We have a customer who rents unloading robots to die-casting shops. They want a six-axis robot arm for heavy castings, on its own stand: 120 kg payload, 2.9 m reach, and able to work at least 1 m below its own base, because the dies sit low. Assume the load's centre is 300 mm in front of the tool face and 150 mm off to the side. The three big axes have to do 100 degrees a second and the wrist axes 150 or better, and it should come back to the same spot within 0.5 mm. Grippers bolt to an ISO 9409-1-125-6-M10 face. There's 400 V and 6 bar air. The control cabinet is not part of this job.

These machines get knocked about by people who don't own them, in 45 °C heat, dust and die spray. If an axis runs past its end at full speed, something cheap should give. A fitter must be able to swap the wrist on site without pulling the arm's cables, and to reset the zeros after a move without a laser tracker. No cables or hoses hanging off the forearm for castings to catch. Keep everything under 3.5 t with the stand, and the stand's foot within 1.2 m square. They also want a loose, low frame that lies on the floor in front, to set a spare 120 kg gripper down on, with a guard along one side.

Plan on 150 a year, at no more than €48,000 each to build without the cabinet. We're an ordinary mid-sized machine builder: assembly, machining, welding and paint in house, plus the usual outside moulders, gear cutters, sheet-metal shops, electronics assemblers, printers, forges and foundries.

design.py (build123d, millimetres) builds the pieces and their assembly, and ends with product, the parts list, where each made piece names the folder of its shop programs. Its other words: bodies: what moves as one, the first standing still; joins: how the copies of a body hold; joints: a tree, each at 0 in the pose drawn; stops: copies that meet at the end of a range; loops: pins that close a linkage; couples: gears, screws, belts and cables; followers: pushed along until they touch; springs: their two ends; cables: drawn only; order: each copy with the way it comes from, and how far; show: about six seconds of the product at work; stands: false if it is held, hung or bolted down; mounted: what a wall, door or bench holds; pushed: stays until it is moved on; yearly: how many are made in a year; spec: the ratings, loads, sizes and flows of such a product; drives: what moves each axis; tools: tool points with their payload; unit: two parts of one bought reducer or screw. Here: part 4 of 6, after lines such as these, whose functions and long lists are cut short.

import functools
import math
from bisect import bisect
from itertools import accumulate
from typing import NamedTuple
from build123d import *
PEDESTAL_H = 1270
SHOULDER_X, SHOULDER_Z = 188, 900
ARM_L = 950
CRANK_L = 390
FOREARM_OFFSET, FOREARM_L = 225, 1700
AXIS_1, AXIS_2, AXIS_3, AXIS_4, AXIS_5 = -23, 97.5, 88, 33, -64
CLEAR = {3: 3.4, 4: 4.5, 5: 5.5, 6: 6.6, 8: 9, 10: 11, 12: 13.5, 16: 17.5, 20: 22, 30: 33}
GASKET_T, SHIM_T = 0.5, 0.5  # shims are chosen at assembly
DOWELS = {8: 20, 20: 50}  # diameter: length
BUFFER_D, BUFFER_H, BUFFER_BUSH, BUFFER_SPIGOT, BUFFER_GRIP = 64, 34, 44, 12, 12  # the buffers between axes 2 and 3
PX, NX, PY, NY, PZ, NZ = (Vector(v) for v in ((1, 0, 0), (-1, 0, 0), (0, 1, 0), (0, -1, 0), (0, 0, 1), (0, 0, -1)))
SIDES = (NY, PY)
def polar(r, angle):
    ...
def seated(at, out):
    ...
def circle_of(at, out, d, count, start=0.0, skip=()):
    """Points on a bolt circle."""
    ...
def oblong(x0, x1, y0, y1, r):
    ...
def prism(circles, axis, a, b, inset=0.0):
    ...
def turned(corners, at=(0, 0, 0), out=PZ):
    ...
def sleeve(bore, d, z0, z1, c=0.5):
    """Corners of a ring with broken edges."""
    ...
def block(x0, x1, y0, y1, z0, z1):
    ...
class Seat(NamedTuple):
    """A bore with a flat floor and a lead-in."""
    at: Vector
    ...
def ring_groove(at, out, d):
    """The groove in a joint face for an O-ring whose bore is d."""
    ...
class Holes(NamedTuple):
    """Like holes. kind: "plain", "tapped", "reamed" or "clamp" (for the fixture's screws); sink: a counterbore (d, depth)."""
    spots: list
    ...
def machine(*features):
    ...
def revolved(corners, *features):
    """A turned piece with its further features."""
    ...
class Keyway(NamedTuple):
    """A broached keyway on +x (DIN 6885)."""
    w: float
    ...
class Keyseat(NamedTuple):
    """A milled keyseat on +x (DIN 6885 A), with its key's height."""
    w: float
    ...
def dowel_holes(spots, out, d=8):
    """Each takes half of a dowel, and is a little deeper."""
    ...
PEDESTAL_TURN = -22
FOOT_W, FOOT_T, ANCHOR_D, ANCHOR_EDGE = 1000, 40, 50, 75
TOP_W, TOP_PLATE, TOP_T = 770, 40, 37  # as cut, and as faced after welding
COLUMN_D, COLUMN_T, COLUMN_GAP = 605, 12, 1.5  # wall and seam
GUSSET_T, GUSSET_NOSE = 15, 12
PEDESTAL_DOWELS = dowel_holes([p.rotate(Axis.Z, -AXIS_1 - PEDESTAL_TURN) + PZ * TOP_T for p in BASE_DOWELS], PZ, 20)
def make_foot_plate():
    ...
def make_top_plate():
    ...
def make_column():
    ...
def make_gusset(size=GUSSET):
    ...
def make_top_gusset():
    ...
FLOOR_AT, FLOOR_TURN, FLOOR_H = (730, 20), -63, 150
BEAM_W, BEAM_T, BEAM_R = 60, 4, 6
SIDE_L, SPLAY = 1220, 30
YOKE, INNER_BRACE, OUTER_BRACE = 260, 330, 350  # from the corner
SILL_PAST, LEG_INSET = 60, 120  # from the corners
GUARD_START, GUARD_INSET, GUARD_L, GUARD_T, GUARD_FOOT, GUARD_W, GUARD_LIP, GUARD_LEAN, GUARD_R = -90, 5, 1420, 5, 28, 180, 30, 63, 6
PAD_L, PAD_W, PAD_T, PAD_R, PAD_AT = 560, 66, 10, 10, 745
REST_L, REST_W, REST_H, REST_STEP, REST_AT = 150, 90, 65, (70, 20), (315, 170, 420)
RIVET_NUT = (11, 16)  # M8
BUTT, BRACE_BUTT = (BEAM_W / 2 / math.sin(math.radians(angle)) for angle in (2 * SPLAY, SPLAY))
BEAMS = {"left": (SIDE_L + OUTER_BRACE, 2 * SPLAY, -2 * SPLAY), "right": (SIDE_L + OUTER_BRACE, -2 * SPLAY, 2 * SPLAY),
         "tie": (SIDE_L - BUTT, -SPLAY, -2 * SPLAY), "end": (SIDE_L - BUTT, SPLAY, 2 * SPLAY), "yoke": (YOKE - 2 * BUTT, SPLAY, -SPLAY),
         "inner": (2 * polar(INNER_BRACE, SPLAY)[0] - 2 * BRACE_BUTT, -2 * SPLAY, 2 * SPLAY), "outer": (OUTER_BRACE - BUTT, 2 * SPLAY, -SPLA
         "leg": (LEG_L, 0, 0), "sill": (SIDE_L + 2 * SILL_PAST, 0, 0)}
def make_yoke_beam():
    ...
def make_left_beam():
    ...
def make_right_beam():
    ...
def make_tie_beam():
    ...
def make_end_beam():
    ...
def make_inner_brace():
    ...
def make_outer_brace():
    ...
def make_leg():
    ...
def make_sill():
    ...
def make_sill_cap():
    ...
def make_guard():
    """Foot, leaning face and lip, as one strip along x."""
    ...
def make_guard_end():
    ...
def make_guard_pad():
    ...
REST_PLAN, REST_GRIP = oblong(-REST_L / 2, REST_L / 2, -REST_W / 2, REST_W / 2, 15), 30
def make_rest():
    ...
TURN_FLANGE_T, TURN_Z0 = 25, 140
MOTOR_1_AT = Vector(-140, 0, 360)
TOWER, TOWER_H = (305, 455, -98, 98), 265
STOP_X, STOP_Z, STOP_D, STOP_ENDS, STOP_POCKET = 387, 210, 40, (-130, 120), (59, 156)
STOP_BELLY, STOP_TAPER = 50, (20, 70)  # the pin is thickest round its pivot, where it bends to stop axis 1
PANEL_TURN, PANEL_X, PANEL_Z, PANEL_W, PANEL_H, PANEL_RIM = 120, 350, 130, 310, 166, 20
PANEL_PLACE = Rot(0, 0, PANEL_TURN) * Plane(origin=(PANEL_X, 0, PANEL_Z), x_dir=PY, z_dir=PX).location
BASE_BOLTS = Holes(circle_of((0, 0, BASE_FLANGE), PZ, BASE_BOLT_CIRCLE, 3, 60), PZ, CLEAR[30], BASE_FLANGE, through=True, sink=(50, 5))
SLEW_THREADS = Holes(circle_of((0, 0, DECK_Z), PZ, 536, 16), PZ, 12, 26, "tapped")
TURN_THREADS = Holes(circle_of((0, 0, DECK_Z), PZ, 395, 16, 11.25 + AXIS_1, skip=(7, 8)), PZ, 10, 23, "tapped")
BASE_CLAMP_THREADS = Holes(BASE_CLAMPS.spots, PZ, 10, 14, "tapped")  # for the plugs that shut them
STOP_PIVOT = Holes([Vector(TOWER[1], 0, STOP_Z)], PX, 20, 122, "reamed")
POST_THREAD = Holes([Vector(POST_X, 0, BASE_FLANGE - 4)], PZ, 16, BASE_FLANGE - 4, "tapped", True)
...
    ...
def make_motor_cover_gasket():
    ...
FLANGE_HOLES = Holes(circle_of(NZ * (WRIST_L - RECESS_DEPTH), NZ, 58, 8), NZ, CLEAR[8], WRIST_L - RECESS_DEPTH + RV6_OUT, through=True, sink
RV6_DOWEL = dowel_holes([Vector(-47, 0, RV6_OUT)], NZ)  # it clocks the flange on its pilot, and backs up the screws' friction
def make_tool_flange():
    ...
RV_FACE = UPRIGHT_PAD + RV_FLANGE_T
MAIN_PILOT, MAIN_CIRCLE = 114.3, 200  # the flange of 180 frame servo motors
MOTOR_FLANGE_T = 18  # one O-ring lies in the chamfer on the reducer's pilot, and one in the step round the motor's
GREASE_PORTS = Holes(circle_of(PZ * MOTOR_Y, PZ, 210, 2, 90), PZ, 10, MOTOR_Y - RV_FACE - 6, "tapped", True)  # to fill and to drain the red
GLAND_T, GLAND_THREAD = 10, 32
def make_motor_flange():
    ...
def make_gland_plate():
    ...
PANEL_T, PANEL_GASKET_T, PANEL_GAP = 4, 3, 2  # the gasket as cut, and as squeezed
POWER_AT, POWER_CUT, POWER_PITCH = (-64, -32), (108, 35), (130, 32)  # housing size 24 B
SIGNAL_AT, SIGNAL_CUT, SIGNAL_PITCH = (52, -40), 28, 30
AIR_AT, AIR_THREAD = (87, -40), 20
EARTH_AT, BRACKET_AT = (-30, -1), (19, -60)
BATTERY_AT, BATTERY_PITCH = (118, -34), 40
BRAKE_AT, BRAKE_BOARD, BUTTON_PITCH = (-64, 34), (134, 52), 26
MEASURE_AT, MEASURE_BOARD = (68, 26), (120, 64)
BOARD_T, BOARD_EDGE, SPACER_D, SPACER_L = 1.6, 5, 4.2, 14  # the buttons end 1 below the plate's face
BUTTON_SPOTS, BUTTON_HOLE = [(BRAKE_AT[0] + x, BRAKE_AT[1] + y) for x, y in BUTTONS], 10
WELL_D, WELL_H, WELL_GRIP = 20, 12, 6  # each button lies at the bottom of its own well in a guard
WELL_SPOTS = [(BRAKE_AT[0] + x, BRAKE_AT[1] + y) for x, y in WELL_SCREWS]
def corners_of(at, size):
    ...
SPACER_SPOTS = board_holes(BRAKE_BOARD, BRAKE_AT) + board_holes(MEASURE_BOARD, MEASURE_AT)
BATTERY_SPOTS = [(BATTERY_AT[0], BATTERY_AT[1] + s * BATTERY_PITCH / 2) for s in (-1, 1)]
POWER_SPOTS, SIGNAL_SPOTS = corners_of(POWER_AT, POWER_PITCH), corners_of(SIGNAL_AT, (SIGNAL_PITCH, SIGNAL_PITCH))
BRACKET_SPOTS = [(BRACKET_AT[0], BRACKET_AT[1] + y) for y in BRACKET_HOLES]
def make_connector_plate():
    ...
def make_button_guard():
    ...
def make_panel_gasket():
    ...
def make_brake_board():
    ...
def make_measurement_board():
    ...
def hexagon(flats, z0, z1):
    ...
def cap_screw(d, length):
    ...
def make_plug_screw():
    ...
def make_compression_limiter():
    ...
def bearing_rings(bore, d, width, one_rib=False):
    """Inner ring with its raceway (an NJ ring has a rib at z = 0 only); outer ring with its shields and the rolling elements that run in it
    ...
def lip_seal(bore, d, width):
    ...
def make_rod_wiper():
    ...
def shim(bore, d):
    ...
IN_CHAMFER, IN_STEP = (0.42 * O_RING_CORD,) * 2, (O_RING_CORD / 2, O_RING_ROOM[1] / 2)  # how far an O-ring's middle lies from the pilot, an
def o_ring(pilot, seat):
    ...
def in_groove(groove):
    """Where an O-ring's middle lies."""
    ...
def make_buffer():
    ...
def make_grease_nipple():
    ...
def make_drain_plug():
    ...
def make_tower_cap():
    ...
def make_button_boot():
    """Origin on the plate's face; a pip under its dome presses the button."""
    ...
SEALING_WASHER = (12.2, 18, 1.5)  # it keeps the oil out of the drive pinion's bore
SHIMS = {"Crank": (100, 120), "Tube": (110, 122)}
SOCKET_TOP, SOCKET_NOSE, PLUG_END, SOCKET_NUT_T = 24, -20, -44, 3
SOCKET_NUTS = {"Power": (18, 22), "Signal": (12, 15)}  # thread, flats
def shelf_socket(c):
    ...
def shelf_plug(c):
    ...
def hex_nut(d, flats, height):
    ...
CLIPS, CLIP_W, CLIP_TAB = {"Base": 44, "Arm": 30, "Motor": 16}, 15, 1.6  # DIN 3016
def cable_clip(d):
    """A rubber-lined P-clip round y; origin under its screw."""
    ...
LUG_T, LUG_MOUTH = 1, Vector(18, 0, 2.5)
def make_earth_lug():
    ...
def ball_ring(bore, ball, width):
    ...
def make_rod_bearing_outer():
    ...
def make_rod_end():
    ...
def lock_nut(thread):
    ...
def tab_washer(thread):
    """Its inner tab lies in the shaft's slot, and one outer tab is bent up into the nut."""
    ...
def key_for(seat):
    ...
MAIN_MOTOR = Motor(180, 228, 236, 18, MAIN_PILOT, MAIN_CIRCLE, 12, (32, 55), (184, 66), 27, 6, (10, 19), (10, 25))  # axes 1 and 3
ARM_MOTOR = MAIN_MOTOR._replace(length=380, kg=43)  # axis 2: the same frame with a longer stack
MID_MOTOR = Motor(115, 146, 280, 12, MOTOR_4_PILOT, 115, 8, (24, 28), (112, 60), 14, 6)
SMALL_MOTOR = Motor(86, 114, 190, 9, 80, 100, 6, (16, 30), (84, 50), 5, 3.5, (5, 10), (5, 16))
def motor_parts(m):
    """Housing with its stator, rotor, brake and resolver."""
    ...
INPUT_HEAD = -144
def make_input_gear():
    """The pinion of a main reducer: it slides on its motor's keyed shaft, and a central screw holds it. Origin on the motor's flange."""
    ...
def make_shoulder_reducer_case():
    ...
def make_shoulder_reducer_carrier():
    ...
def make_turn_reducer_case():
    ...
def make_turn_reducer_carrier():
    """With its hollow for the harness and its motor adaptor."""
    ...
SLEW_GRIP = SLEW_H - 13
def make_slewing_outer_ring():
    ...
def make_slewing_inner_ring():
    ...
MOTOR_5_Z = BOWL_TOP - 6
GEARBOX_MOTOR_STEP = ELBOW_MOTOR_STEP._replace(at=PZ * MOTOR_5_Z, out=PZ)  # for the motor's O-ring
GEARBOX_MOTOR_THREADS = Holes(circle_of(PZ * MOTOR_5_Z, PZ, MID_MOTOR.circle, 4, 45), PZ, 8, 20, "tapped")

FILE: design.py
def make_angle_gearbox_case():
    with BuildPart() as case:
        add(turned([(0, 396), (140, 396), (140, GEARBOX_SEAT), (BOWL_PILOT, GEARBOX_SEAT, 1), (BOWL_PILOT, GEARBOX_SEAT + 12, 1), (140, GEARBOX_SEAT + 12), (140, MOTOR_5_Z, 1), (0, MOTOR_5_Z)]))
        add(prism([(0, DRIVE_Z, 50), (45, 395, 5), (-45, 395, 5)], "Y", -GEARBOX_HALF, GEARBOX_HALF))
        add(block(-120, 120, -GEARBOX_HALF, GEARBOX_HALF, 280, 450), mode=Mode.INTERSECT)
        add([turned([(0, -60), (45.1, -60), (45.1, -30.1), (60, -30.1), (60, 30.1), (45.1, 30.1), (45.1, 60), (0, 60)], PZ * DRIVE_Z, PY),
             turned([(0, DRIVE_Z), (58, DRIVE_Z), (58, MOTOR_5_Z), (0, MOTOR_5_Z)])], mode=Mode.SUBTRACT)
        machine(Seat(PZ * MOTOR_5_Z, PZ, MID_MOTOR.pilot, MID_MOTOR.spigot + 1), GEARBOX_MOTOR_STEP, GEARBOX_MOTOR_THREADS, dowel_holes(WRIST_DOWELS[1].spots, NZ),
                Holes([p + PZ * 12 for p in WRIST_GEARBOX_THREADS.spots], PZ, CLEAR[8], 12, through=True))
    return case.part


SOCKET_FLOOR = GEARBOX_HALF - SHANK_L - 1
GEARBOX_SOCKET = [Seat(PZ * GEARBOX_HALF, PZ, DRIVE_BORE, SHANK_L + 1, 0.6), Keyway(DRIVE_KEY.w, DRIVE_BORE / 2 + 3.3, SOCKET_FLOOR, GEARBOX_HALF), Holes([PZ * SOCKET_FLOOR], PZ, 12, 20, "tapped")]
BEVEL_SHOULDER = MOTOR_5_Z - MID_MOTOR.shaft[1]
BEVEL_PIN_Z = BEVEL_SHOULDER + PINION_SHANK[1] / 2


def make_angle_gearbox_output():
    return revolved([(0, -GEARBOX_HALF), (45, -GEARBOX_HALF), (45, -30), (59, -30), (59, 30), (45, 30), (45, GEARBOX_HALF), (0, GEARBOX_HALF)], *GEARBOX_SOCKET)


def make_angle_gearbox_input():
    """The bevel pinion; its shank is pinned and bonded in the motor's shaft, like that of axis 4."""
    shank, top = PINION_SHANK[0] - PINION_FIT, BEVEL_SHOULDER + PINION_SHANK[1]
    return revolved([(0, DRIVE_Z + 31), (56, DRIVE_Z + 31, 12), (56, DRIVE_Z + 48), (24, DRIVE_Z + 52), (24, BEVEL_SHOULDER), (shank, BEVEL_SHOULDER), (shank, top, 1), (0, top)],
                    PINION_PIN._replace(spots=[Vector(PINION_SHANK[0] / 2, 0, BEVEL_PIN_Z)]))


RV5_HOLES = Holes([Vector(p.X, -p.Z, RV5_BACK) for p in TILT_SIDE_THREADS[1].spots], PZ, CLEAR[10], RV5_BACK - TILT_SIDE, through=True, sink=(17.5, 13))
RV5_KEY, RV5_THREAD = Keyseat(TILT_KEYWAY.w, RV5_SHAFT / 2 - 3.5, TILT_SHOULDER + 1, TILT_WEB - 3, 6), Holes([PZ * (TILT_WEB - 1)], PZ, 8, 19, "tapped")


def make_tilt_reducer_case():
    top, bore = RV5_SEAT + RV5_FLANGE_T, RV5_CARRIER + 0.2
    return revolved([(bore, WRIST_GAP + 2), (RV5_BODY, WRIST_GAP + 2, 1), (RV5_BODY, RV5_SEAT), (RV5_FLANGE, RV5_SEAT, 1), (RV5_FLANGE, top, 1), (RV5_BODY, top), (RV5_BODY, RV5_BACK - 2, 1),
                     (bore, RV5_BACK - 2), (bore, 118.1), (138.2, 118.1), (138.2, 89.9), (bore, 89.9)],
                    Holes(circle_of(PZ * top, PZ, RV5_CIRCLE, 12, 15), PZ, CLEAR[8], RV5_FLANGE_T, through=True))


def make_tilt_reducer_carrier():
    return revolved([(0, TILT_SIDE - 5), (TRUNNION_PILOT, TILT_SIDE - 5, 1), (TRUNNION_PILOT, TILT_SIDE), (RV5_CARRIER, TILT_SIDE, 0.6), (RV5_CARRIER, 90), (138, 90), (138, 118), (RV5_CARRIER, 118),
                     (RV5_CARRIER, RV5_BACK, 0.6), (48.2, RV5_BACK), (48.2, 112.1), (56.2, 112.1), (56.2, 91.9), (48.2, 91.9), (48.2, 78), (0, 78)], RV5_HOLES)


def make_tilt_reducer_input():
    with BuildPart() as shaft:
        add(turned([(0, 79), (48, 79), (48, 92), (56, 92), (56, 112), (48, 112), (48, TILT_SHOULDER, 0.5), (RV5_SHAFT, TILT_SHOULDER), (RV5_SHAFT, TILT_WEB - 1, 1), (0, TILT_WEB - 1)]))
        add(RV5_KEY.tools())
        machine(RV5_THREAD)
    return shaft.part


RV6_DISCS, RV6_INPUT_HEAD = (RV6_BACK - 13, RV6_OUT + 16), MOTOR_6_Z - 56
RV6_MOTOR_THREADS = Holes(circle_of(PZ * MOTOR_6_Z, PZ, SMALL_MOTOR.circle, 4, 45), PZ, 6, 13, "tapped")
MOTOR_6_RING = 70  # this O-ring lies under the motor's spigot
RV6_MOTOR_GROOVE = ring_groove(PZ * (MOTOR_6_Z - SMALL_MOTOR.spigot), PZ, MOTOR_6_RING)
RV6_OUT_THREADS = Holes([at_z(p, RV6_OUT) for p in FLANGE_HOLES.spots], NZ, 8, 16, "tapped")


def make_flange_reducer_case():
    low = RV6_SEAT - RV6_FLANGE_T
    return revolved([(RV6_CARRIER + 0.2, TILT_FRONT + 2), (RV6_BODY, TILT_FRONT + 2, 1), (RV6_BODY, low), (RV6_FLANGE, low, 1), (RV6_FLANGE, RV6_SEAT, 1), (RV6_BODY, RV6_SEAT), (RV6_BODY, RV6_BACK, 1),
                     (116, RV6_BACK), (116, MOTOR_6_Z, 1), (SMALL_MOTOR.pilot, MOTOR_6_Z, 0.5), (SMALL_MOTOR.pilot, MOTOR_6_Z - 4), (26.1, MOTOR_6_Z - 4), (26.1, RV6_DISCS[0] + 0.1), (118.2, RV6_DISCS[0] + 0.1),
                     (118.2, RV6_DISCS[1] - 0.1), (RV6_CARRIER + 0.2, RV6_DISCS[1] - 0.1)],
                    Holes([at_z(p, low) for p in TILT_THREADS.spots], NZ, CLEAR[6], RV6_FLANGE_T, through=True), RV6_MOTOR_THREADS, RV6_MOTOR_GROOVE)


def make_flange_reducer_carrier():
    return revolved([(0, RV6_OUT), (RV6_CARRIER, RV6_OUT, 0.6), (RV6_CARRIER, RV6_DISCS[1]), (118, RV6_DISCS[1]), (118, RV6_DISCS[0]), (16, RV6_DISCS[0]),
                     (16, RV6_INPUT_HEAD - 7), (0, RV6_INPUT_HEAD - 7)], RV6_OUT_THREADS, RV6_DOWEL)


def make_flange_reducer_input():
    d, end, mouth = SMALL_MOTOR.shaft[0] + 0.02, MOTOR_6_Z - SMALL_MOTOR.shaft[1], MOTOR_6_Z - 5
    return revolved([(9.5, RV6_INPUT_HEAD - 6), (14, RV6_INPUT_HEAD - 6), (14, RV6_DISCS[0] + 2), (26, RV6_DISCS[0] + 2), (26, mouth), (d, mouth, 0.5), (d, end), (CLEAR[5], end), (CLEAR[5], RV6_INPUT_HEAD), (9.5, RV6_INPUT_HEAD)],
                    Keyway(SMALL_MOTOR.key[0], SMALL_MOTOR.key[1] + 0.3, end, mouth))


def make_damper():
    with BuildPart() as damper:
        Box(*DAMPER_SIZE, align=(Align.CENTER, Align.CENTER, Align.MIN))
        fillet(damper.edges().filter_by(Axis.Z) + damper.edges().group_by(Axis.Z)[-1], 8)
        machine(Holes([Vector(s * DAMPER_PITCH / 2, 0, DAMPER_SIZE[2]) for s in (-1, 1)], PZ, CLEAR[10], DAMPER_SIZE[2], through=True, sink=(19, DAMPER_SIZE[2] - 14)))
    return damper.part


def make_end_stop():
    with BuildPart() as stop:
        Box(*END_STOP, align=(Align.CENTER, Align.CENTER, Align.MIN))
        fillet(stop.edges().filter_by(Axis.Z), 6)
        machine(END_STOP_HOLES)
    return stop.part


def make_cable_gland():
    with BuildPart() as gland:
        add(hexagon(40, 0, 8))
        add(turned([(0, -GLAND_T), (GLAND_THREAD, -GLAND_T, 1), (GLAND_THREAD, 8), (38, 8), (38, 26, 5), (0, 26)]))
        machine(Holes([PZ * 26], PZ, 22, 26 + GLAND_T, through=True))
    return gland.part


SOCKET_INSERT = 18


def panel_socket(size, pitch, screw, shell, insert):
    with BuildPart() as socket:
        with BuildSketch():
            RectangleRounded(*size, 4)
            with Locations(*corners_of((0, 0), pitch)):
                Circle(CLEAR[screw] / 2, mode=Mode.SUBTRACT)
        extrude(amount=4)
        add([prism(shell, "Z", 4, 28), prism(insert, "Z", -SOCKET_INSERT, 0)])
        add(prism(shell, "Z", 12, 28, inset=2.5), mode=Mode.SUBTRACT)
        add(prism([(0, shell[0][1] + shell[0][2] - 2.5 if len(shell) == 1 else 16, 2)], "Z", 12, 28))
    return socket.part


def make_power_socket():
    return panel_socket((140, 43), POWER_PITCH, 4, oblong(-60, 60, -18, 18, 5), oblong(-53, 53, -17, 17, 4))


def make_signal_socket():
    return panel_socket((38, 38), (SIGNAL_PITCH, SIGNAL_PITCH), 3, [(0, 0, 15)], [(0, 0, 13.5)])


UNION_IN = 30


def make_air_union():
    with BuildPart() as union:
        add(hexagon(24, 0, 5))
        add(turned([(0, -UNION_IN), (AIR_THREAD, -UNION_IN, 0.6), (AIR_THREAD, 12, 1), (0, 12)]))
        machine(Holes([PZ * 12], PZ, 10, 12 + UNION_IN, through=True))
    return union.part


BATTERY_SIZE = (30, 50, 36)
BATTERY_THREADS = Holes([Vector(0, s * BATTERY_PITCH / 2, 0) for s in (-1, 1)], PZ, 3, 7, "tapped")


def make_battery():
    with BuildPart() as pack:
        Box(*BATTERY_SIZE, align=(Align.CENTER, Align.CENTER, Align.MAX))
        fillet(pack.edges().filter_by(Axis.Z), 3)
        machine(BATTERY_THREADS)
    return pack.part


# ---------------------------------------------------------------- Where the links stand
PEDESTAL = Rot(0, 0, PEDESTAL_TURN)
FLOOR = Pos(*FLOOR_AT, FLOOR_H - BEAM_W / 2) * Rot(0, 0, FLOOR_TURN)
LEFT_SIDE, RIGHT_SIDE = (FLOOR * Rot(0, 0, s * SPLAY) for s in (-1, 1))
TIE, END_BEAM = (side * Pos(SIDE_L, 0) * Rot(0, 0, s * 2 * SPLAY) * Pos(BUTT, 0) for side, s in ((LEFT_SIDE, 1), (RIGHT_SIDE, -1)))
HALVES = (LEFT_SIDE, FLOOR * Pos(2 * polar(SIDE_L, SPLAY)[0], 0) * Rot(0, 0, 180 - SPLAY))
YOKES = [side * Pos(YOKE, 0) * Rot(0, 0, 4 * SPLAY) * Pos(BUTT, 0) for side in HALVES]
SILLS = [side * Pos(-SILL_PAST, 0, BEAM_W - FLOOR_H) for side in HALVES]
SILL_CAPS = [sill * seated(PX * x, out) for sill in SILLS for x, out in ((0, NX), (BEAMS["sill"][0], PX))]
LEGS = [side * Pos(x, 0, -BEAM_W / 2) * Rot(0, 90, 0) for side in HALVES for x in (LEG_INSET, SIDE_L - LEG_INSET)]
BRACED_SIDES = (LEFT_SIDE, RIGHT_SIDE * Rot(180, 0, 0))
INNER_BRACES = [side * Pos(SIDE_L - INNER_BRACE, 0) * Rot(0, 0, SPLAY) * Pos(BRACE_BUTT, 0) for side in BRACED_SIDES]
OUTER_BRACES = [side * Pos(SIDE_L + OUTER_BRACE, 0) * Rot(0, 0, 4 * SPLAY) for side in BRACED_SIDES]
GUARD = RIGHT_SIDE * Pos(GUARD_START, GUARD_INSET, BEAM_W / 2)
GUARD_END_AT = RIGHT_SIDE * Pos(GUARD_START + GUARD_L, 0, BEAM_W / 2) * Plane.YZ.location
PAD = GUARD * Pos(PAD_AT, 0, GUARD_T / 2) * Rot(GUARD_LEAN, 0, 0) * Pos(0, GUARD_W / 2, GUARD_T / 2)
RESTS = [side * Pos(at, 0, BEAM_W / 2) for side, at in zip((LEFT_SIDE, END_BEAM, TIE), REST_AT)]
FRAME = Pos(0, 0, PEDESTAL_H)
BASE = FRAME * Rot(0, 0, -AXIS_1)
PANEL = BASE * PANEL_PLACE * Pos(0, 0, PANEL_GAP)
STOP = BASE * Pos(STOP_X, 0, STOP_Z)
SHOULDER = FRAME * Pos(SHOULDER_X, 0, SHOULDER_Z)
ARM = SHOULDER * Rot(0, AXIS_2 - 90, 0)
CRANK = SHOULDER * Rot(0, AXIS_3 - 90, 0)
ROD = Pos((CRANK * Pos(0, 0, CRANK_L)).position) * Rot(0, AXIS_2 - 90, 0)
ELBOW = SHOULDER * Pos(ELBOW_AT[0], 0, ELBOW_AT[1]) * Rot(0, AXIS_3 - 90, 0)
BALANCER = SHOULDER * Pos(ELBOW_AT[0], -BALANCER_Y, ELBOW_AT[1]) * Rot(0, math.degrees(math.atan2(*(p - e for p, e in zip(BALANCER_PIVOT, ELBOW_AT)))), 0)
PISTON_AT = BALANCER * Pos(0, 0, PISTON_Z)
TOP_EYE = BALANCER * Pos(0, 0, BALANCER_L) * Rot(0, 180, 0)
FOREARM = ELBOW * Pos(TUBE_AT) * Rot(0, 0, AXIS_4)
WRIST = FOREARM * Pos(0, 0, -FOREARM_L)
TILT = WRIST * Rot(0, AXIS_5, 0)
HATCH = FOREARM * seated((HATCH_X - GASKET_T, 0, HATCH_Z), NX)
SHELF = FOREARM * Plane(origin=(HATCH_X - GASKET_T, 0, HATCH_Z - SHELF_BELOW), x_dir=NZ, z_dir=PX).location
SOCKET_OF = {key: c.hole.heads(SHELF, 0)[0] for key, c in CONNECTORS.items()}

SHAFT_TURN = TUBE_TEETH.meshed(AXIS_4, SHAFT_TEETH, SHAFT_WAY)
GEAR_SHAFT_AT = ELBOW * Pos(SHAFT_AT) * Rot(0, 0, SHAFT_TURN)
ECCENTRICS = [ELBOW * Plane(origin=at_z(ECCENTRIC_AT, z), x_dir=polar(1, ECCENTRIC_WAY), z_dir=out).location for z, out in ((CASE_FLOOR, NZ), (CASE_JOINT + END_FLOAT, PZ))]
PINION_AT = ELBOW * Pos(at_z(MOTOR_4_AT, 0)) * Rot(0, 0, WHEEL_TEETH.meshed(SHAFT_TURN, PINION_TEETH, MOTOR_4_WAY))
IDLER_TURNS = list(accumulate(IDLER_Z[1:], lambda turn, _: IDLER_TEETH.meshed(turn, IDLER_TEETH, 0), initial=TILT_TEETH.meshed(0, IDLER_TEETH, 0)))


def wrist_gear(z, turn):
    return WRIST * Plane(origin=(0, 0, z), x_dir=PZ, z_dir=PY).location * Rot(0, 0, turn)


def side(link, out, x=0.0, z=0.0, y=0.0):
    """A place on a link whose z points to one side."""
    return link * seated(beside(x, z, out, y), out)


TILT_GEAR_AT = wrist_gear(0, 0)
IDLERS = [wrist_gear(z, turn) for z, turn in zip(IDLER_Z, IDLER_TURNS)]
DRIVE_AT = wrist_gear(DRIVE_Z, IDLER_TEETH.meshed(IDLER_TURNS[-1], DRIVE_TEETH, 0))
MOTORS = {1: FRAME * Pos(MOTOR_1_AT) * Rot(0, 0, 90), 2: side(SHOULDER, PY, y=MOTOR_Y) * Rot(0, 0, -90), 3: side(SHOULDER, NY, y=MOTOR_Y),
          4: ELBOW * seated(MOTOR_4_AT, NZ), 5: WRIST * Pos(0, 0, MOTOR_5_Z) * Rot(0, 0, 180), 6: TILT * Pos(0, 0, MOTOR_6_Z)}
MOTOR_KIND = {1: MAIN_MOTOR, 2: ARM_MOTOR, 3: MAIN_MOTOR, 4: MID_MOTOR, 5: MID_MOTOR, 6: SMALL_MOTOR}
PINS = [side(CRANK, PY, 0, CRANK_L), side(ELBOW, PY, 0, CRANK_L)]
EYE_PINS = [side(ELBOW, NY), side(FRAME, NY, *PIVOT)]
BRAKE_BOARD_AT = PANEL * Pos(*BRAKE_AT, PANEL_T - SPACER_L - BOARD_T)
MEASURE_BOARD_AT = PANEL * Pos(*MEASURE_AT, PANEL_T - SPACER_L) * Rot(180, 0, 0)
ROTORS = {**MOTORS, 4: PINION_AT * seated(PZ * MOTOR_4_AT.Z, NZ)}
BRACKETS = [PANEL * Plane(origin=(*BRACKET_AT, 0), x_dir=PY, z_dir=NZ).location, FRAME * FRAME_BRACKET]
CLIP_AT = {"base": BRACKETS[0] * Plane(origin=(BRACKET_T, 0, BRACKET_CLIP), x_dir=NY, z_dir=PX).location, "frame": BRACKETS[1] * seated(PZ * BRACKET_CLIP, NX),
           "arm": ARM * Pos(ARM_CLIP.spots[0]) * Rot(0, 0, -90), "motor": ELBOW * seated(COVER_CLIP.spots[0], CLIP_WAY)}
EARTH_LUGS = [PANEL * seated((*EARTH_AT, 0), NZ) * Rot(0, 0, 180), BASE * seated(EARTH_THREAD.spots[0], NZ) * Rot(0, 0, 90 - PANEL_TURN)]
AIR_UNIONS = [PANEL * Pos(*AIR_AT, PANEL_T), HATCH * Pos(*HATCH_UNION, HATCH_T)]
CAPS = [side(ARM, out, ARM_L, y=FORK_FACE) for out in SIDES]
CROSS_PINS = [link * seated((-MID_MOTOR.shaft[0] / 2, 0, z), PX) for link, z in ((PINION_AT, PINION_PIN.spots[0].Z), (WRIST, BEVEL_PIN_Z))]
BUFFERS = [ELBOW * seated(face.at, face.out) for face, _, _ in ELBOW_BUFFERS]


def on_plate(link, spots, z, out=PZ):
    return [link * seated((x, y, z), out) for x, y in spots]


# Every set of socket screws, class 12.9 from M6 up, set with thread locker: (thread, length, body, places)
SCREWS = {
    "rests": (8, 45, "ground", [at * Pos(0, 0, REST_GRIP + 1.6) for at in RESTS]),
    "base": (30, 70, "ground", BASE_BOLTS.heads(BASE, -BASE_BOLTS.sink[1])),
    "slewing outer": (12, 60, "ground", SLEW_THREADS.heads(BASE, SLEW_GRIP)),
    "reducer 1 case": (10, 45, "ground", TURN_THREADS.heads(BASE, TURN_FLANGE_T)),
    "connector plate": (6, 16, "ground", PANEL_THREADS.heads(BASE, PANEL_GAP + PANEL_T)),
    "power socket": (4, 10, "ground", on_plate(PANEL, POWER_SPOTS, PANEL_T + 4)),
    "button guard": (4, 10, "ground", on_plate(PANEL, WELL_SPOTS, PANEL_T + WELL_GRIP)),
    "signal socket": (3, 8, "ground", on_plate(PANEL, SIGNAL_SPOTS, PANEL_T + 4)),
    "earth stud": (6, 12, "ground", on_plate(PANEL, [EARTH_AT], PANEL_T)),
    "earth lug": (6, 12, "ground", [EARTH_LUGS[1] * Pos(0, 0, LUG_T)]),
    "base bracket": (6, 20, "ground", on_plate(PANEL, BRACKET_SPOTS, PANEL_T)),
    "frame bracket": (6, 20, "frame", FRAME_BRACKET_THREADS.heads(FRAME, BRACKET_T)),
    **{f"{name} clip": (6, 12, on_body, [CLIP_AT[name] * Pos(0, 0, CLIP_TAB)]) for name, on_body in zip(CLIP_AT, ("ground", "frame", "lower arm", "elbow"))},
    "battery": (3, 10, "ground", on_plate(PANEL, BATTERY_SPOTS, PANEL_T)),
    "boards": (3, 8, "ground", on_plate(PANEL, SPACER_SPOTS, PANEL_T - SPACER_L - BOARD_T, NZ)),
    "slewing inner": (12, 60, "frame", FRAME_SLEW_THREADS.heads(FRAME, 40)),
    "reducer 1 carrier": (12, 170, "frame", FRAME_CARRIER_THREADS.heads(FRAME, 150)),
    "damper": (10, 30, "frame", DAMPER_THREADS.heads(FRAME, 14)),
    **{f"motor {k}": (12, 35, "frame", MAIN_MOTOR.holes.heads(MOTORS[k], 0)) for k in (1, 2, 3)},
    **{f"reducer {k} case": (12, 65, "frame", UPRIGHTS[3 - k]["threads"].heads(FRAME, RV_FLANGE_T + MOTOR_FLANGE_T)) for k in (2, 3)},
    **{f"gland plate {k + 1}": (6, 20, "frame", UPRIGHTS[k]["gland threads"].heads(FRAME, GLAND_T)) for k in (0, 1)},
    "frame eye": (12, 25, "frame", EYE_PIN_TAP.heads(EYE_PINS[1], 6.5)),
    "reducer 2 carrier": (16, 150, "lower arm", ARM_THREADS.heads(ARM, 126)),
    **{f"elbow cap {k + 1}": (6, 25, "lower arm", CHEEKS[k]["threads"].heads(ARM, ELBOW_CAP_T)) for k in (0, 1)},
    "reducer 3 carrier": (16, 160, "crank", CRANK_WAYS.heads(CRANK, 126)),  # with thread sealant
    "counterweight": (16, 70, "crank", PADDLE_HOLES.heads(CRANK, -PADDLE_HOLES.sink[1])),
    "crank pin": (12, 45, "crank", ROD_PIN_THREAD.heads(PINS[0], PIN_FACE + PIN_HEAD_T - PIN_END)),
    "elbow pin": (12, 45, "elbow", ROD_PIN_THREAD.heads(PINS[1], PIN_FACE + PIN_HEAD_T - PIN_END)),
    "elbow eye": (12, 25, "elbow", BALANCER_SHAFT_TAP.heads(EYE_PINS[0], 6.5)),
    "piston": (20, 50, "piston", [PISTON_AT * seated((0, 0, HEAD_SEAT), NZ)]),
    "buffers": (20, 50, "elbow", [at * Pos(0, 0, BUFFER_GRIP) for at in BUFFERS]),
    **{f"end stop {n}": (10, 30, "frame", threads.heads(FRAME, END_STOP_FOOT)) for n, threads in enumerate(END_STOP_THREADS, 1)},
    "spring guide": (6, 25, "piston", PISTON_HOLES.heads(PISTON_AT, -PISTON_HOLES.sink[1])),
    **{f"input gear {k}": (10, 110, f"rotor {k}", [MOTORS[k] * seated(PZ * INPUT_HEAD, NZ)]) for k in (1, 2, 3)},
    "input gear 6": (5, 40, "rotor 6", [TILT * seated(PZ * RV6_INPUT_HEAD, NZ)]),
    **{f"eccentric {n}": (5, 10, "elbow", threads.heads(ELBOW, ECCENTRIC_FLANGE[1])) for n, (_, _, threads) in enumerate((ELBOW_ECCENTRIC, COVER_ECCENTRIC), 1)},
    "gear case": (6, 25, "elbow", COVER_HOLES.heads(ELBOW, -COVER_HOLES.sink[1])),
    "motor 4": (8, 25, "elbow", MID_MOTOR.holes.heads(MOTORS[4], 0)),
    "holder": (5, 14, "elbow", COVER_HOLDER_THREADS.heads(ELBOW, 6)),
    "hood": (6, 16, "elbow", COVER_HOOD_THREADS.heads(ELBOW, HOOD_FOOT + 1)),
    "extension": (10, 35, "forearm", TUBE_THREADS.heads(FOREARM, JOINT_T)),
    "hatch": (6, 12, "forearm", HATCH_THREADS.heads(FOREARM, GASKET_T + HATCH_T)),
    "shelf": (6, 10, "forearm", SHELF_THREADS.heads(SHELF, HATCH_T)),
    "wrist": (10, 40, "forearm", WRIST_THREADS.heads(WRIST, JOINT_T)),
    "angle gearbox": (8, 30, "forearm", WRIST_GEARBOX_THREADS.heads(WRIST, 12)),
    "motor 5": (8, 25, "forearm", MID_MOTOR.holes.heads(MOTORS[5], 0)),
    "idlers": (10, 40, "forearm", WRIST_IDLER_THREADS.heads(WRIST, IDLER_HEAD - IDLER_BOSS + IDLER_SEAT)),
    "drive pinion": (12, 120, "drive pinion", [DRIVE_AT * Pos(0, 0, PINION_HEAD + SEALING_WASHER[2])]),
    "reducer 5 case": (8, 30, "forearm", WRIST_REDUCER_THREADS.heads(WRIST, RV5_FLANGE_T)),
    "reducer 5 carrier": (10, 60, "tilt", RV5_HOLES.heads(side(TILT, PY), -RV5_HOLES.sink[1])),  # with thread sealant
    "wrist gear cover": (6, 16, "forearm", WRIST_FAR_THREADS.heads(WRIST, GASKET_T + FAR_COVER_T)),
    "wrist cable cover": (6, 20, "forearm", WRIST_NEAR_THREADS.heads(WRIST, GASKET_T + COVER_GRIP)),
    "tilt gear": (8, 20, "tilt gear", [TILT_GEAR_AT * Pos(0, 0, TILT_WEB + TILT_WASHER[2])]),
    "trunnion": (8, 45, "tilt", TILT_SIDE_THREADS[0].heads(TILT, 30)),
    "reducer 6": (6, 25, "tilt", TILT_THREADS.heads(TILT, RV6_FLANGE_T)),
    "motor 6": (6, 20, "tilt", SMALL_MOTOR.holes.heads(MOTORS[6], 0)),
    "motor cover": (6, 20, "tilt", TILT_COVER_THREADS.heads(TILT, GASKET_T + COVER_GRIP)),
    "tool flange": (8, 16, "flange", FLANGE_HOLES.heads(TILT, -FLANGE_HOLES.sink[1])),
}


def screws(d, length):
    return [at * cap_screw(d, length) for size_d, size_l, _, places in SCREWS.values() if (size_d, size_l) == (d, length) for at in places]


def screw_names(name):
    """The copies of one set."""
    size, first = SCREWS[name][:2], 1
    for other, (d, length, _, places) in SCREWS.items():
        if other == name:
            return [f"Screw M{d}x{length}-{first + k}" for k in range(len(places))]
        first += len(places) * ((d, length) == size)


def dowels_in(link, *sets):
    return [at for holes in sets for at in holes.heads(link, -DOWELS[holes.d] / 2)]


# Every set of plugs and dowels: (the piece that holds it, body, places)
SETS = {
    "Oil plug": {
        "case floor": ("Elbow housing-1", "elbow", [ELBOW * seated(p - PZ * 16, NZ) for p in ELBOW_DRAINS.spots]),
        "case filler": ("Gear case cover-1", "elbow", COVER_FILLER.heads(ELBOW, 0)),
        "wrist floor": ("Wrist housing-1", "forearm", WRIST_FIXTURE_HOLES.heads(WRIST, 0)),
        "wrist arm": ("Wrist housing-1", "forearm", WRIST_CLAMP_THREADS.heads(WRIST, -2)),
        **{f"wrist port {n}": ("Wrist housing-1", "forearm", port.heads(WRIST, -1)) for n, port in enumerate([*WRIST_FILLERS, BOWL_PORT], 1)},
        "weight": ("Counterweight-1", "crank", WEIGHT_PLUG_THREADS.heads(CRANK, -5.5)),
        "deck": ("Base-1", "ground", BASE_CLAMP_THREADS.heads(BASE, 0)),
        "base port": ("Base-1", "ground", BASE_PORT.heads(BASE, -3)),
        **{f"reducer {n + 1}": (f"Motor flange-{n}", "frame", GREASE_PORTS.heads(side(SHOULDER, out), 0)) for n, out in ((1, PY), (2, NY))}},
    "Dowel": {
        "gear case": ("Elbow housing-1", "elbow", dowels_in(ELBOW, ELBOW_DOWELS)),
        "extension": ("Forearm tube-1", "forearm", dowels_in(FOREARM, TUBE_DOWEL)),
        "wrist": ("Wrist housing-1", "forearm", dowels_in(WRIST, *WRIST_DOWELS)),
        "tool flange": ("Flange reducer carrier-1", "flange", dowels_in(TILT, RV6_DOWEL))},
    "Large dowel": {
        "base": ("Top plate-1", "ground", dowels_in(PEDESTAL * Pos(0, 0, PEDESTAL_H - TOP_T), PEDESTAL_DOWELS)),
        "counterweight": ("Crank-1", "crank", dowels_in(CRANK, PADDLE_DOWELS))}}


def placed(piece):
    return [at for _, _, places in SETS[piece].values() for at in places]


def set_names(piece, name):
    owners = [owner for owner, (_, _, places) in SETS[piece].items() for _ in places]
    return [f"{piece}-{n}" for n, owner in enumerate(owners, 1) if owner == name]


if __name__ == "__main__":
    gusset, top_gusset, rest = make_gusset(), make_top_gusset(), make_rest()
    sill, sill_cap, leg, yoke_beam, inner_brace, outer_brace = make_sill(), make_sill_cap(), make_leg(), make_yoke_beam(), make_inner_brace(), make_outer_brace()
    main_stator, main_rotor, main_brake, main_resolver = motor_parts(MAIN_MOTOR)
    arm_stator, arm_rotor, arm_brake, arm_resolver = motor_parts(ARM_MOTOR)
    mid_stator, mid_rotor, mid_brake, mid_resolver = motor_parts(MID_MOTOR)
    small_stator, small_rotor, small_brake, small_resolver = motor_parts(SMALL_MOTOR)
    input_gear, reducer_case, reducer_carrier = make_input_gear(), make_shoulder_reducer_case(), make_shoulder_reducer_carrier()
    motor_flange, gland_plate, cable_gland = make_motor_flange(), make_gland_plate(), make_cable_gland()
    crank_inner, crank_outer = bearing_rings(*CRANK_BEARING)
    elbow_inner, elbow_outer = bearing_rings(*ELBOW_BEARING)
    front_inner, front_outer = bearing_rings(*FRONT_BEARING)
    rear_inner, rear_outer = bearing_rings(*REAR_BEARING)
    small_inner, small_outer = bearing_rings(*SMALL_BEARING, one_rib=True)
    wrist_inner, wrist_outer = bearing_rings(*WRIST_BEARING)
    idler_inner, idler_outer = bearing_rings(*IDLER_BEARING)
    rod_inner, rod_outer, rod_pin, pin_cap = ball_ring(ROD_BEARING[0], 53, ROD_BEARING[2]), make_rod_bearing_outer(), make_rod_pin(), make_pin_cap()
    eye_washer, eccentric_bush = make_eye_washer(), make_eccentric_bush()
    elbow_seal, elbow_washer, elbow_nut, nipple = lip_seal(*ELBOW_SEAL), tab_washer(60), lock_nut(60), make_grease_nipple()
    idler, idler_pin, plug_screw, buffer, boot = make_idler(), make_idler_pin(), make_plug_screw(), make_buffer(), make_button_boot()
    air_union, union_nut, spacer = make_air_union(), hex_nut(AIR_THREAD, 24, 6), revolved([(3, 0), (SPACER_D, 0), (SPACER_D, SPACER_L), (3, SPACER_L)])
    dowel, large_dowel = (revolved(sleeve(0, d, 0, length, d / 10)) for d, length in DOWELS.items())
    stop_washer, limiter = revolved([(21, 0), (37, 0), (37, 3), (21, 3)]), make_compression_limiter()
    rivet_nut, rest_washer = revolved(sleeve(8, RIVET_NUT[0] + 0.06, -RIVET_NUT[1], 0, 0.3)), revolved([(8.4, 0), (16, 0), (16, 1.6), (8.4, 1.6)])
    bracket, arm_clip, earth_lug, small_nut = make_cable_bracket(), cable_clip(CLIPS["Arm"]), make_earth_lug(), hex_nut(6, 10, 5.2)
    reducer_ring, motor_ring, cross_pin = o_ring(RV_BODY, IN_CHAMFER), o_ring(MAIN_PILOT, IN_STEP), revolved(sleeve(0, PINION_PIN.d, 0, MID_MOTOR.shaft[0]))
    carrier_ring, mid_ring = o_ring(RV_OUT_RING, IN_STEP), o_ring(MOTOR_4_RING, IN_STEP)
    end_stop, (power_nut, signal_nut) = make_end_stop(), (hex_nut(*size, SOCKET_NUT_T) for size in SOCKET_NUTS.values())
    upright_plate = Pos(COLUMN_D / 2, GUSSET_T / 2, 0) * Rot(90, 0, 0)
    hanging_plate = Pos(COLUMN_D / 2, -GUSSET_T / 2, 0) * Rot(-90, 0, 0)
    shaft_bearings = [GEAR_SHAFT_AT * seated(PZ * z, out) for z, out in ((CASE_FLOOR, NZ), (CASE_JOINT, PZ))]

    assembly = Compound(children=[
        PEDESTAL * make_foot_plate(),  # Foot plate-1
        PEDESTAL * Pos(0, 0, FOOT_T) * make_column(),  # Column-1
        PEDESTAL * Pos(0, 0, PEDESTAL_H - TOP_T) * make_top_plate(),  # Top plate-1
        *[PEDESTAL * Pos(0, 0, FOOT_T) * Rot(0, 0, 45 + 90 * k) * upright_plate * gusset for k in range(4)],  # Gusset
        *[PEDESTAL * Pos(0, 0, PEDESTAL_H - TOP_T) * Rot(0, 0, 45 + 90 * k) * hanging_plate * top_gusset for k in range(4)],  # Top gusset
        *[at * sill for at in SILLS],  # Sill
        *[at * sill_cap for at in SILL_CAPS],  # Sill cap
        *[at * leg for at in LEGS],  # Leg
        *[at * yoke_beam for at in YOKES],  # Yoke beam
        LEFT_SIDE * make_left_beam(),  # Left beam-1
        RIGHT_SIDE * make_right_beam(),  # Right beam-1
        TIE * make_tie_beam(),  # Tie beam-1
        END_BEAM * make_end_beam(),  # End beam-1
        *[at * inner_brace for at in INNER_BRACES],  # Inner brace
        *[at * outer_brace for at in OUTER_BRACES],  # Outer brace
        GUARD * make_guard(),  # Guard-1
        GUARD_END_AT * make_guard_end(),  # Guard end-1
        PAD * make_guard_pad(),  # Guard pad-1
        *[at * rest for at in RESTS],  # Rest
        *[at * rivet_nut for at in RESTS],  # Rivet nut
        *[at * Pos(0, 0, REST_GRIP) * rest_washer for at in RESTS],  # Rest washer
        BASE * make_base(),  # Base-1

        BASE * Pos(POST_THREAD.spots[0]) * make_calibration_post(),  # Calibration post-1
        STOP * make_stop_pin(),  # Stop pin-1
        *[STOP * seated(out * (STOP_BELLY / 2 + 0.1), out) * stop_washer for out in (PX, NX)],  # Stop washer
        BASE * seated((TOWER[1] - 120, 0, STOP_Z), PX) * revolved(sleeve(0, STOP_PIVOT.d + 0.02, 0, 120, 1.6), Holes([PZ * 120], PZ, 10, 18, "tapped")),  # Stop pivot-1
        TOWER_WINDOW.heads(BASE, -0.8)[0] * make_tower_cap(),  # Tower cap-1
        PANEL * Pos(0, 0, -(PANEL_GAP + PANEL_GASKET_T) / 2) * make_panel_gasket(),  # Panel gasket-1
        PANEL * make_connector_plate(),  # Connector plate-1
        *[at * boot for at in on_plate(PANEL, BUTTON_SPOTS, PANEL_T)],  # Button boot
        PANEL * Pos(*BRAKE_AT, PANEL_T) * make_button_guard(),  # Button guard-1
        PANEL * Pos(*POWER_AT, PANEL_T) * make_power_socket(),  # Power socket-1
        PANEL * Pos(*SIGNAL_AT, PANEL_T) * make_signal_socket(),  # Signal socket-1
        PANEL * Pos(*BATTERY_AT) * make_battery(),  # Battery-1
        *[at * spacer for at in on_plate(PANEL, SPACER_SPOTS, PANEL_T, NZ)],  # Standoff
        BRAKE_BOARD_AT * make_brake_board(),  # Brake board-1
        MEASURE_BOARD_AT * make_measurement_board(),  # Measurement board-1
        *[at * air_union for at in AIR_UNIONS],  # Air union
        *[at * Pos(0, 0, -6 - t) * union_nut for at, t in zip(AIR_UNIONS, (PANEL_T, HATCH_T))],  # Union nut
        *[at * bracket for at in BRACKETS],  # Cable bracket
        CLIP_AT["base"] * cable_clip(CLIPS["Base"]),  # Base clip-1
        *[CLIP_AT[name] * arm_clip for name in ("frame", "arm")],  # Arm clip
        CLIP_AT["motor"] * cable_clip(CLIPS["Motor"]),  # Motor clip-1
        *[at * earth_lug for at in EARTH_LUGS],  # Earth lug
        *[at * small_nut for at in on_plate(PANEL, BRACKET_SPOTS, -BRACKET_T, NZ) + on_plate(PANEL, [EARTH_AT], -LUG_T, NZ)],  # Nut M6
        BASE * make_slewing_outer_ring(),  # Slewing outer ring-1
        FRAME * make_slewing_inner_ring(),  # Slewing inner ring-1
        FRAME * make_turn_reducer_case(),  # Turn reducer case-1
        FRAME * make_turn_reducer_carrier(),  # Turn reducer carrier-1
        MOTORS[1] * make_input_gear(),  # Turn reducer input-1
        FRAME * make_frame(),  # Frame-1
        FRAME * DAMPER_PLACE * make_damper(),  # Damper-1
        *[FRAME * at * end_stop for at in END_STOPS],  # End stop
        *[at * buffer for at in BUFFERS],  # Buffer
        *[side(FRAME, out, *GLAND_AT, GLAND_FACE) * gland_plate for out in SIDES],  # Gland plate
        *[side(FRAME, out, *GLAND_AT, GLAND_FACE + GLAND_T) * cable_gland for out in SIDES],  # Cable gland
        *[MOTORS[k] * main_stator for k in (1, 3)],  # Main motor stator
        *[MOTORS[k] * main_rotor for k in (1, 3)],  # Main motor rotor
        *[MOTORS[k] * main_brake for k in (1, 3)],  # Main motor brake
        *[MOTORS[k] * main_resolver for k in (1, 3)],  # Main motor resolver
        MOTORS[2] * arm_stator,  # Arm motor stator-1
        MOTORS[2] * arm_rotor,  # Arm motor rotor-1
        MOTORS[2] * arm_brake,  # Arm motor brake-1
        MOTORS[2] * arm_resolver,  # Arm motor resolver-1
        *[side(SHOULDER, out) * reducer_case for out in (PY, NY)],  # Shoulder reducer case
        *[side(link, out) * reducer_carrier for link, out in ((ARM, PY), (CRANK, NY))],  # Shoulder reducer carrier
        *[MOTORS[k] * input_gear for k in (2, 3)],  # Shoulder reducer input
        *[side(SHOULDER, out) * motor_flange for out in (PY, NY)],  # Motor flange
        *[side(SHOULDER, out, y=RV_FACE) * Pos(0, 0, IN_CHAMFER[1]) * reducer_ring for out in (PY, NY)],  # O-ring
        *[MOTORS[k] * Rot(180, 0, 0) * Pos(0, 0, IN_STEP[1]) * motor_ring for k in (2, 3, 1)],  # Main motor O-ring
        *[link * in_groove(groove) * carrier_ring for link, groove in ((ARM, ARM_GROOVE), (CRANK, CRANK_GROOVE))],  # Carrier O-ring
        ARM * make_lower_arm(),  # Lower arm-1
        side(ARM, NY, y=-CRANK_FAR) * crank_inner,  # Crank bearing inner-1
        side(CRANK, NY, y=-CRANK_FAR) * crank_outer,  # Crank bearing outer-1
        side(ARM, NY, y=-CRANK_FAR - SHIM_T) * shim(*SHIMS["Crank"]),  # Crank shim-1
        CRANK * make_crank(),  # Crank-1
        CRANK * make_counterweight(),  # Counterweight-1
        ROD * make_parallel_rod(),  # Parallel rod-1
        *[at * rod_inner for at in (*PINS, EYE_PINS[0] * Pos(0, 0, BALANCER_Y))],  # Rod bearing inner
        *[at * rod_outer for at in (side(ROD, PY), side(ROD, PY, ARM_L), side(BALANCER, PY))],  # Rod bearing outer
        *[at * rod_pin for at in PINS],  # Rod pin
        *[at * pin_cap for at in PINS],  # Pin cap
        side(ELBOW, NY) * make_balancer_shaft(),  # Balancer shaft-1
        side(ELBOW, PY) * make_elbow_shaft(),  # Elbow shaft-1
        *[side(ELBOW, out, y=ELBOW_BEARING_Y) * elbow_inner for out in SIDES],  # Elbow bearing inner
        *[side(ARM, out, ARM_L, y=ELBOW_BEARING_Y) * elbow_outer for out in SIDES],  # Elbow bearing outer
        *[side(ARM, out, ARM_L, y=FORK_GAP + 6) * elbow_seal for out in SIDES],  # Elbow seal
        *[side(ELBOW, out, y=ELBOW_BEARING_Y + ELBOW_BEARING[2]) * elbow_washer for out in SIDES],  # Elbow tab washer
        *[side(ELBOW, out, y=ELBOW_BEARING_Y + ELBOW_BEARING[2] + TAB_WASHERS[60][1]) * elbow_nut for out in SIDES],  # Elbow nut
        CAPS[0] * make_seal_cap(),  # Seal cap-1
        CAPS[0] * Pos(0, 0, CAP_SEAL_Z) * lip_seal(*CAP_SEAL),  # Cap seal-1
        CAPS[1] * make_elbow_cap(),  # Elbow cap-1
        *[NIPPLE_THREAD.heads(at, 0)[0] * nipple for at in CAPS],  # Grease nipple
        EYE_PINS[1] * make_frame_eye_pin(),  # Frame eye pin-1
        EYE_PINS[1] * Pos(0, 0, BALANCER_Y) * ball_ring(EYE[0], 40.7, EYE[2]),  # Rod end ball-1
        *[at * Pos(0, 0, end) * eye_washer for at, end in zip(EYE_PINS, EYE_OUTS)],  # Eye washer
        TOP_EYE * make_rod_end(),  # Rod end-1
        TOP_EYE * Pos(0, 0, EYE_THREAD[0]) * hex_nut(30, *JAM_NUT),  # Jam nut-1
        BALANCER * make_can_end(),  # Can end-1
        BALANCER * make_can_tube(),  # Can tube-1
        BALANCER * make_can_cap(),  # Can cap-1
        BALANCER * revolved(sleeve(PISTON_ROD_D + 0.06, BUSH_D, CAN_SEAT - 12, CAN_SEAT + 13)),  # Rod bush-1
        BALANCER * Pos(0, 0, WIPER_Z) * make_rod_wiper(),  # Rod wiper-1
        PISTON_AT * make_piston(),  # Piston-1
        PISTON_AT * make_guide_ring(),  # Guide ring-1
        PISTON_AT * Pos(0, 0, ROD_SEAT) * make_piston_rod(),  # Piston rod-1
        PISTON_AT * make_outer_spring(),  # Outer spring-1
        PISTON_AT * make_inner_spring(),  # Inner spring-1
        PISTON_AT * Pos(0, 0, SPIGOT_H) * make_core_spring(),  # Core spring-1
        PISTON_AT * make_spring_guide(),  # Spring guide-1
        ELBOW * make_elbow_housing(),  # Elbow housing-1
        ELBOW * Pos(0, 0, CASE_FACE) * make_gear_case_gasket(),  # Gear case gasket-1
        *[MOTORS[k] * Rot(180, 0, 0) * Pos(0, 0, IN_STEP[1]) * mid_ring for k in (4, 5)],  # Forearm motor O-ring
        ELBOW * make_gear_case_cover(),  # Gear case cover-1
        ELBOW_SUMP.heads(ELBOW, 0)[0] * revolved(sleeve(*DRAIN_RING[:2], 0, DRAIN_RING[2], 0.1)),  # Drain ring-1
        ELBOW_SUMP.heads(ELBOW, DRAIN_RING[2])[0] * make_drain_plug(),  # Drain plug-1
        *[at * dowel for at in placed("Dowel")],  # Dowel
        *[at * large_dowel for at in placed("Large dowel")],  # Large dowel
        *[at * plug_screw for at in placed("Oil plug")],  # Oil plug
        ELBOW * Pos(at_z(TUBE_AT, CASE_TOP)) * make_cable_hood(),  # Cable hood-1
        *[at * limiter for at in COVER_HOOD_THREADS.heads(ELBOW, 0)],  # Compression limiter
        ELBOW * Pos(at_z(TUBE_AT, CASE_TOP + (CABLE_SEAL_GAP - CABLE_SEAL_T) / 2)) * make_cable_seal(),  # Cable seal-1
        ELBOW * Pos(at_z(TUBE_AT, CASE_TOP + CABLE_SEAL_GAP)) * make_cable_guide(),  # Cable guide-1
        ELBOW * Pos(at_z(TUBE_AT, CASE_TOP)) * make_guide_holder(),  # Guide holder-1
        *[MOTORS[k] * mid_stator for k in (4, 5)],  # Forearm motor stator
        *[ROTORS[k] * mid_rotor for k in (4, 5)],  # Forearm motor rotor
        *[MOTORS[k] * mid_brake for k in (4, 5)],  # Forearm motor brake
        *[MOTORS[k] * mid_resolver for k in (4, 5)],  # Forearm motor resolver
        PINION_AT * make_motor_pinion(),  # Motor pinion-1
        *[at * cross_pin for at in CROSS_PINS],  # Pinion pin
        GEAR_SHAFT_AT * make_intermediate_shaft(),  # Intermediate shaft-1
        GEAR_SHAFT_AT * make_intermediate_wheel(),  # Intermediate wheel-1
        GEAR_SHAFT_AT * key_for(SHAFT_KEY),  # Wheel key-1
        *[at * eccentric_bush for at in ECCENTRICS],  # Eccentric bush
        *[at * small_inner for at in shaft_bearings],  # Shaft bearing inner
        *[at * Pos(0, 0, gap) * small_outer for at, gap in zip(shaft_bearings, (0, END_FLOAT))],  # Shaft bearing outer
        FOREARM * make_forearm_tube(),  # Forearm tube-1
        FOREARM * make_tube_gear(),  # Tube gear-1
        FOREARM * key_for(TUBE_KEY),  # Tube key-1
        FOREARM * Pos(0, 0, NUT_Z) * tab_washer(105),  # Tube tab washer-1
        FOREARM * Pos(0, 0, NUT_Z + TAB_WASHERS[105][1]) * lock_nut(105),  # Tube nut-1
        FOREARM * Pos(0, 0, TUBE_SHOULDER) * shim(*SHIMS["Tube"]),  # Tube shim-1
        FOREARM * Pos(0, 0, FRONT_Z) * front_inner,  # Front bearing inner-1
        FOREARM * Pos(0, 0, FRONT_Z) * front_outer,  # Front bearing outer-1
        FOREARM * Pos(0, 0, REAR_Z) * rear_inner,  # Rear bearing inner-1
        FOREARM * Pos(0, 0, REAR_Z) * rear_outer,  # Rear bearing outer-1
        FOREARM * Pos(0, 0, NOSE_Z) * lip_seal(*FRONT_SEAL),  # Front seal-1
        FOREARM * Pos(0, 0, REAR_Z - ELBOW_FLOOR_SEAT.depth) * lip_seal(*FLOOR_SEAL),  # Floor seal-1
        FOREARM * seated((0, 0, CASE_TOP - 1), NZ) * lip_seal(*REAR_SEAL),  # Rear seal-1
        HATCH * Pos(0, 0, -GASKET_T) * make_hatch_gasket(),  # Hatch gasket-1
        HATCH * make_forearm_hatch(),  # Forearm hatch-1
        SHELF * make_socket_shelf(),  # Socket shelf-1
        SOCKET_OF[5, 0] * shelf_socket(CONNECTORS[5, 0]),  # Wrist socket-1
        SOCKET_OF[5, 0] * shelf_plug(CONNECTORS[5, 0]),  # Wrist plug-1
        SOCKET_OF[5, 1] * shelf_socket(CONNECTORS[5, 1]),  # Wrist signal socket-1
        SOCKET_OF[5, 1] * shelf_plug(CONNECTORS[5, 1]),  # Wrist signal plug-1
        SOCKET_OF[6, 0] * shelf_socket(CONNECTORS[6, 0]),  # Flange socket-1
        SOCKET_OF[6, 0] * shelf_plug(CONNECTORS[6, 0]),  # Flange plug-1
        SOCKET_OF[6, 1] * shelf_socket(CONNECTORS[6, 1]),  # Flange signal socket-1
        SOCKET_OF[6, 1] * shelf_plug(CONNECTORS[6, 1]),  # Flange signal plug-1
        *[SOCKET_OF[axis, 0] * seated(NZ * SHELF_T, NZ) * power_nut for axis in (5, 6)],  # Power socket nut
        *[SOCKET_OF[axis, 1] * seated(NZ * SHELF_T, NZ) * signal_nut for axis in (5, 6)],  # Signal socket nut
        FOREARM * make_forearm_extension(),  # Forearm extension-1
        WRIST * make_wrist_housing(),  # Wrist housing-1
        WRIST * make_angle_gearbox_case(),  # Angle gearbox case-1
        WRIST * make_angle_gearbox_input(),  # Angle gearbox input-1
        DRIVE_AT * make_angle_gearbox_output(),  # Angle gearbox output-1
        DRIVE_AT * make_drive_pinion(),  # Drive pinion-1
        DRIVE_AT * key_for(DRIVE_KEY),  # Pinion key-1
        DRIVE_AT * Pos(0, 0, DRIVE_SHOULDER) * lip_seal(*DRIVE_SEAL),  # Pinion seal-1
        DRIVE_AT * Pos(0, 0, PINION_HEAD) * revolved(sleeve(*SEALING_WASHER[:2], 0, SEALING_WASHER[2], 0.1)),  # Sealing washer-1
        *[at * idler for at in IDLERS],  # Idler
        *[at * idler_pin for at in IDLERS],  # Idler pin
        *[at * Pos(0, 0, IDLER_BOSS) * idler_inner for at in IDLERS],  # Idler bearing inner
        *[at * Pos(0, 0, IDLER_BOSS) * idler_outer for at in IDLERS],  # Idler bearing outer
        side(WRIST, NY, y=WRIST_BEARING_Y) * wrist_inner,  # Wrist bearing inner-1
        side(WRIST, NY, y=WRIST_BEARING_Y) * wrist_outer,  # Wrist bearing outer-1
        side(WRIST, NY, y=WRIST_GAP + 3) * lip_seal(*WRIST_SEAL),  # Wrist seal-1
        WRIST * Pos(0, FAR_FACE + GASKET_T, 0) * Rot(90, 0, 0) * make_wrist_gasket(),  # Wrist gasket-1
        WRIST * Pos(0, FAR_FACE + GASKET_T + FAR_COVER_T, 0) * Rot(90, 0, 0) * make_wrist_gear_cover(),  # Wrist gear cover-1
        side(WRIST, NY, y=NEAR_FACE) * make_cable_cover_gasket(),  # Cable cover gasket-1
        side(WRIST, NY, y=NEAR_FACE + GASKET_T) * make_wrist_cable_cover(),  # Wrist cable cover-1
        TILT_GEAR_AT * make_tilt_gear(),  # Tilt gear-1
        TILT_GEAR_AT * Pos(0, 0, TILT_WEB) * revolved(sleeve(*TILT_WASHER[:2], 0, TILT_WASHER[2], 0.2)),  # Tilt washer-1
        side(WRIST, PY) * make_tilt_reducer_case(),  # Tilt reducer case-1
        side(TILT, PY) * make_tilt_reducer_carrier(),  # Tilt reducer carrier-1
        TILT_GEAR_AT * make_tilt_reducer_input(),  # Tilt reducer input-1
        WRIST * seated(PY * RV5_SEAT, NY) * Pos(0, 0, IN_CHAMFER[1]) * o_ring(RV5_BODY, IN_CHAMFER),  # Tilt O-ring-1
        TILT * in_groove(TILT_GROOVE) * o_ring(RV5_OUT_RING, IN_STEP),  # Tilt carrier O-ring-1
        side(TILT, NY) * make_trunnion(),  # Trunnion-1
        TILT * make_tilt_housing(),  # Tilt housing-1
        TILT * Pos(0, 0, TILT_BACK) * make_motor_cover_gasket(),  # Motor cover gasket-1
        TILT * Pos(0, 0, TILT_BACK + GASKET_T) * make_motor_cover(),  # Motor cover-1
        MOTORS[6] * small_stator,  # Flange motor stator-1
        MOTORS[6] * small_rotor,  # Flange motor rotor-1
        MOTORS[6] * small_brake,  # Flange motor brake-1
        MOTORS[6] * small_resolver,  # Flange motor resolver-1
        TILT * in_groove(RV6_MOTOR_GROOVE) * o_ring(MOTOR_6_RING, IN_STEP),  # Flange motor O-ring-1
        TILT * make_flange_reducer_case(),  # Flange reducer case-1
        TILT * make_flange_reducer_carrier(),  # Flange reducer carrier-1
        TILT * make_flange_reducer_input(),  # Flange reducer input-1
        TILT * make_tool_flange(),  # Tool flange-1
        *screws(3, 8),  # Screw M3x8
        *screws(3, 10),  # Screw M3x10
        *screws(4, 10),  # Screw M4x10
        *screws(5, 10),  # Screw M5x10
        *screws(5, 14),  # Screw M5x14
        *screws(5, 40),  # Screw M5x40
        *screws(6, 10),  # Screw M6x10
        *screws(6, 12),  # Screw M6x12
        *screws(6, 16),  # Screw M6x16
        *screws(6, 20),  # Screw M6x20
        *screws(6, 25),  # Screw M6x25
        *screws(8, 16),  # Screw M8x16
        *screws(8, 20),  # Screw M8x20
        *screws(8, 25),  # Screw M8x25
        *screws(8, 30),  # Screw M8x30
        *screws(8, 45),  # Screw M8x45
        *screws(10, 30),  # Screw M10x30
        *screws(10, 35),  # Screw M10x35
        *screws(10, 40),  # Screw M10x40
        *screws(10, 45),  # Screw M10x45
        *screws(10, 60),  # Screw M10x60
        *screws(10, 110),  # Screw M10x110
        *screws(12, 25),  # Screw M12x25
        *screws(12, 35),  # Screw M12x35
        *screws(12, 45),  # Screw M12x45
        *screws(12, 60),  # Screw M12x60
        *screws(12, 65),  # Screw M12x65
        *screws(12, 120),  # Screw M12x120
        *screws(12, 170),  # Screw M12x170
        *screws(16, 70),  # Screw M16x70
        *screws(16, 150),  # Screw M16x150
        *screws(16, 160),  # Screw M16x160
        *screws(20, 50),  # Screw M20x50
        *screws(30, 70),  # Screw M30x70
    ])


# ---------------------------------------------------------------- Harness
def spot(link, *p):
    return (link * Pos(*p)).position


def way(link, v):
    return spot(link, v) - link.position
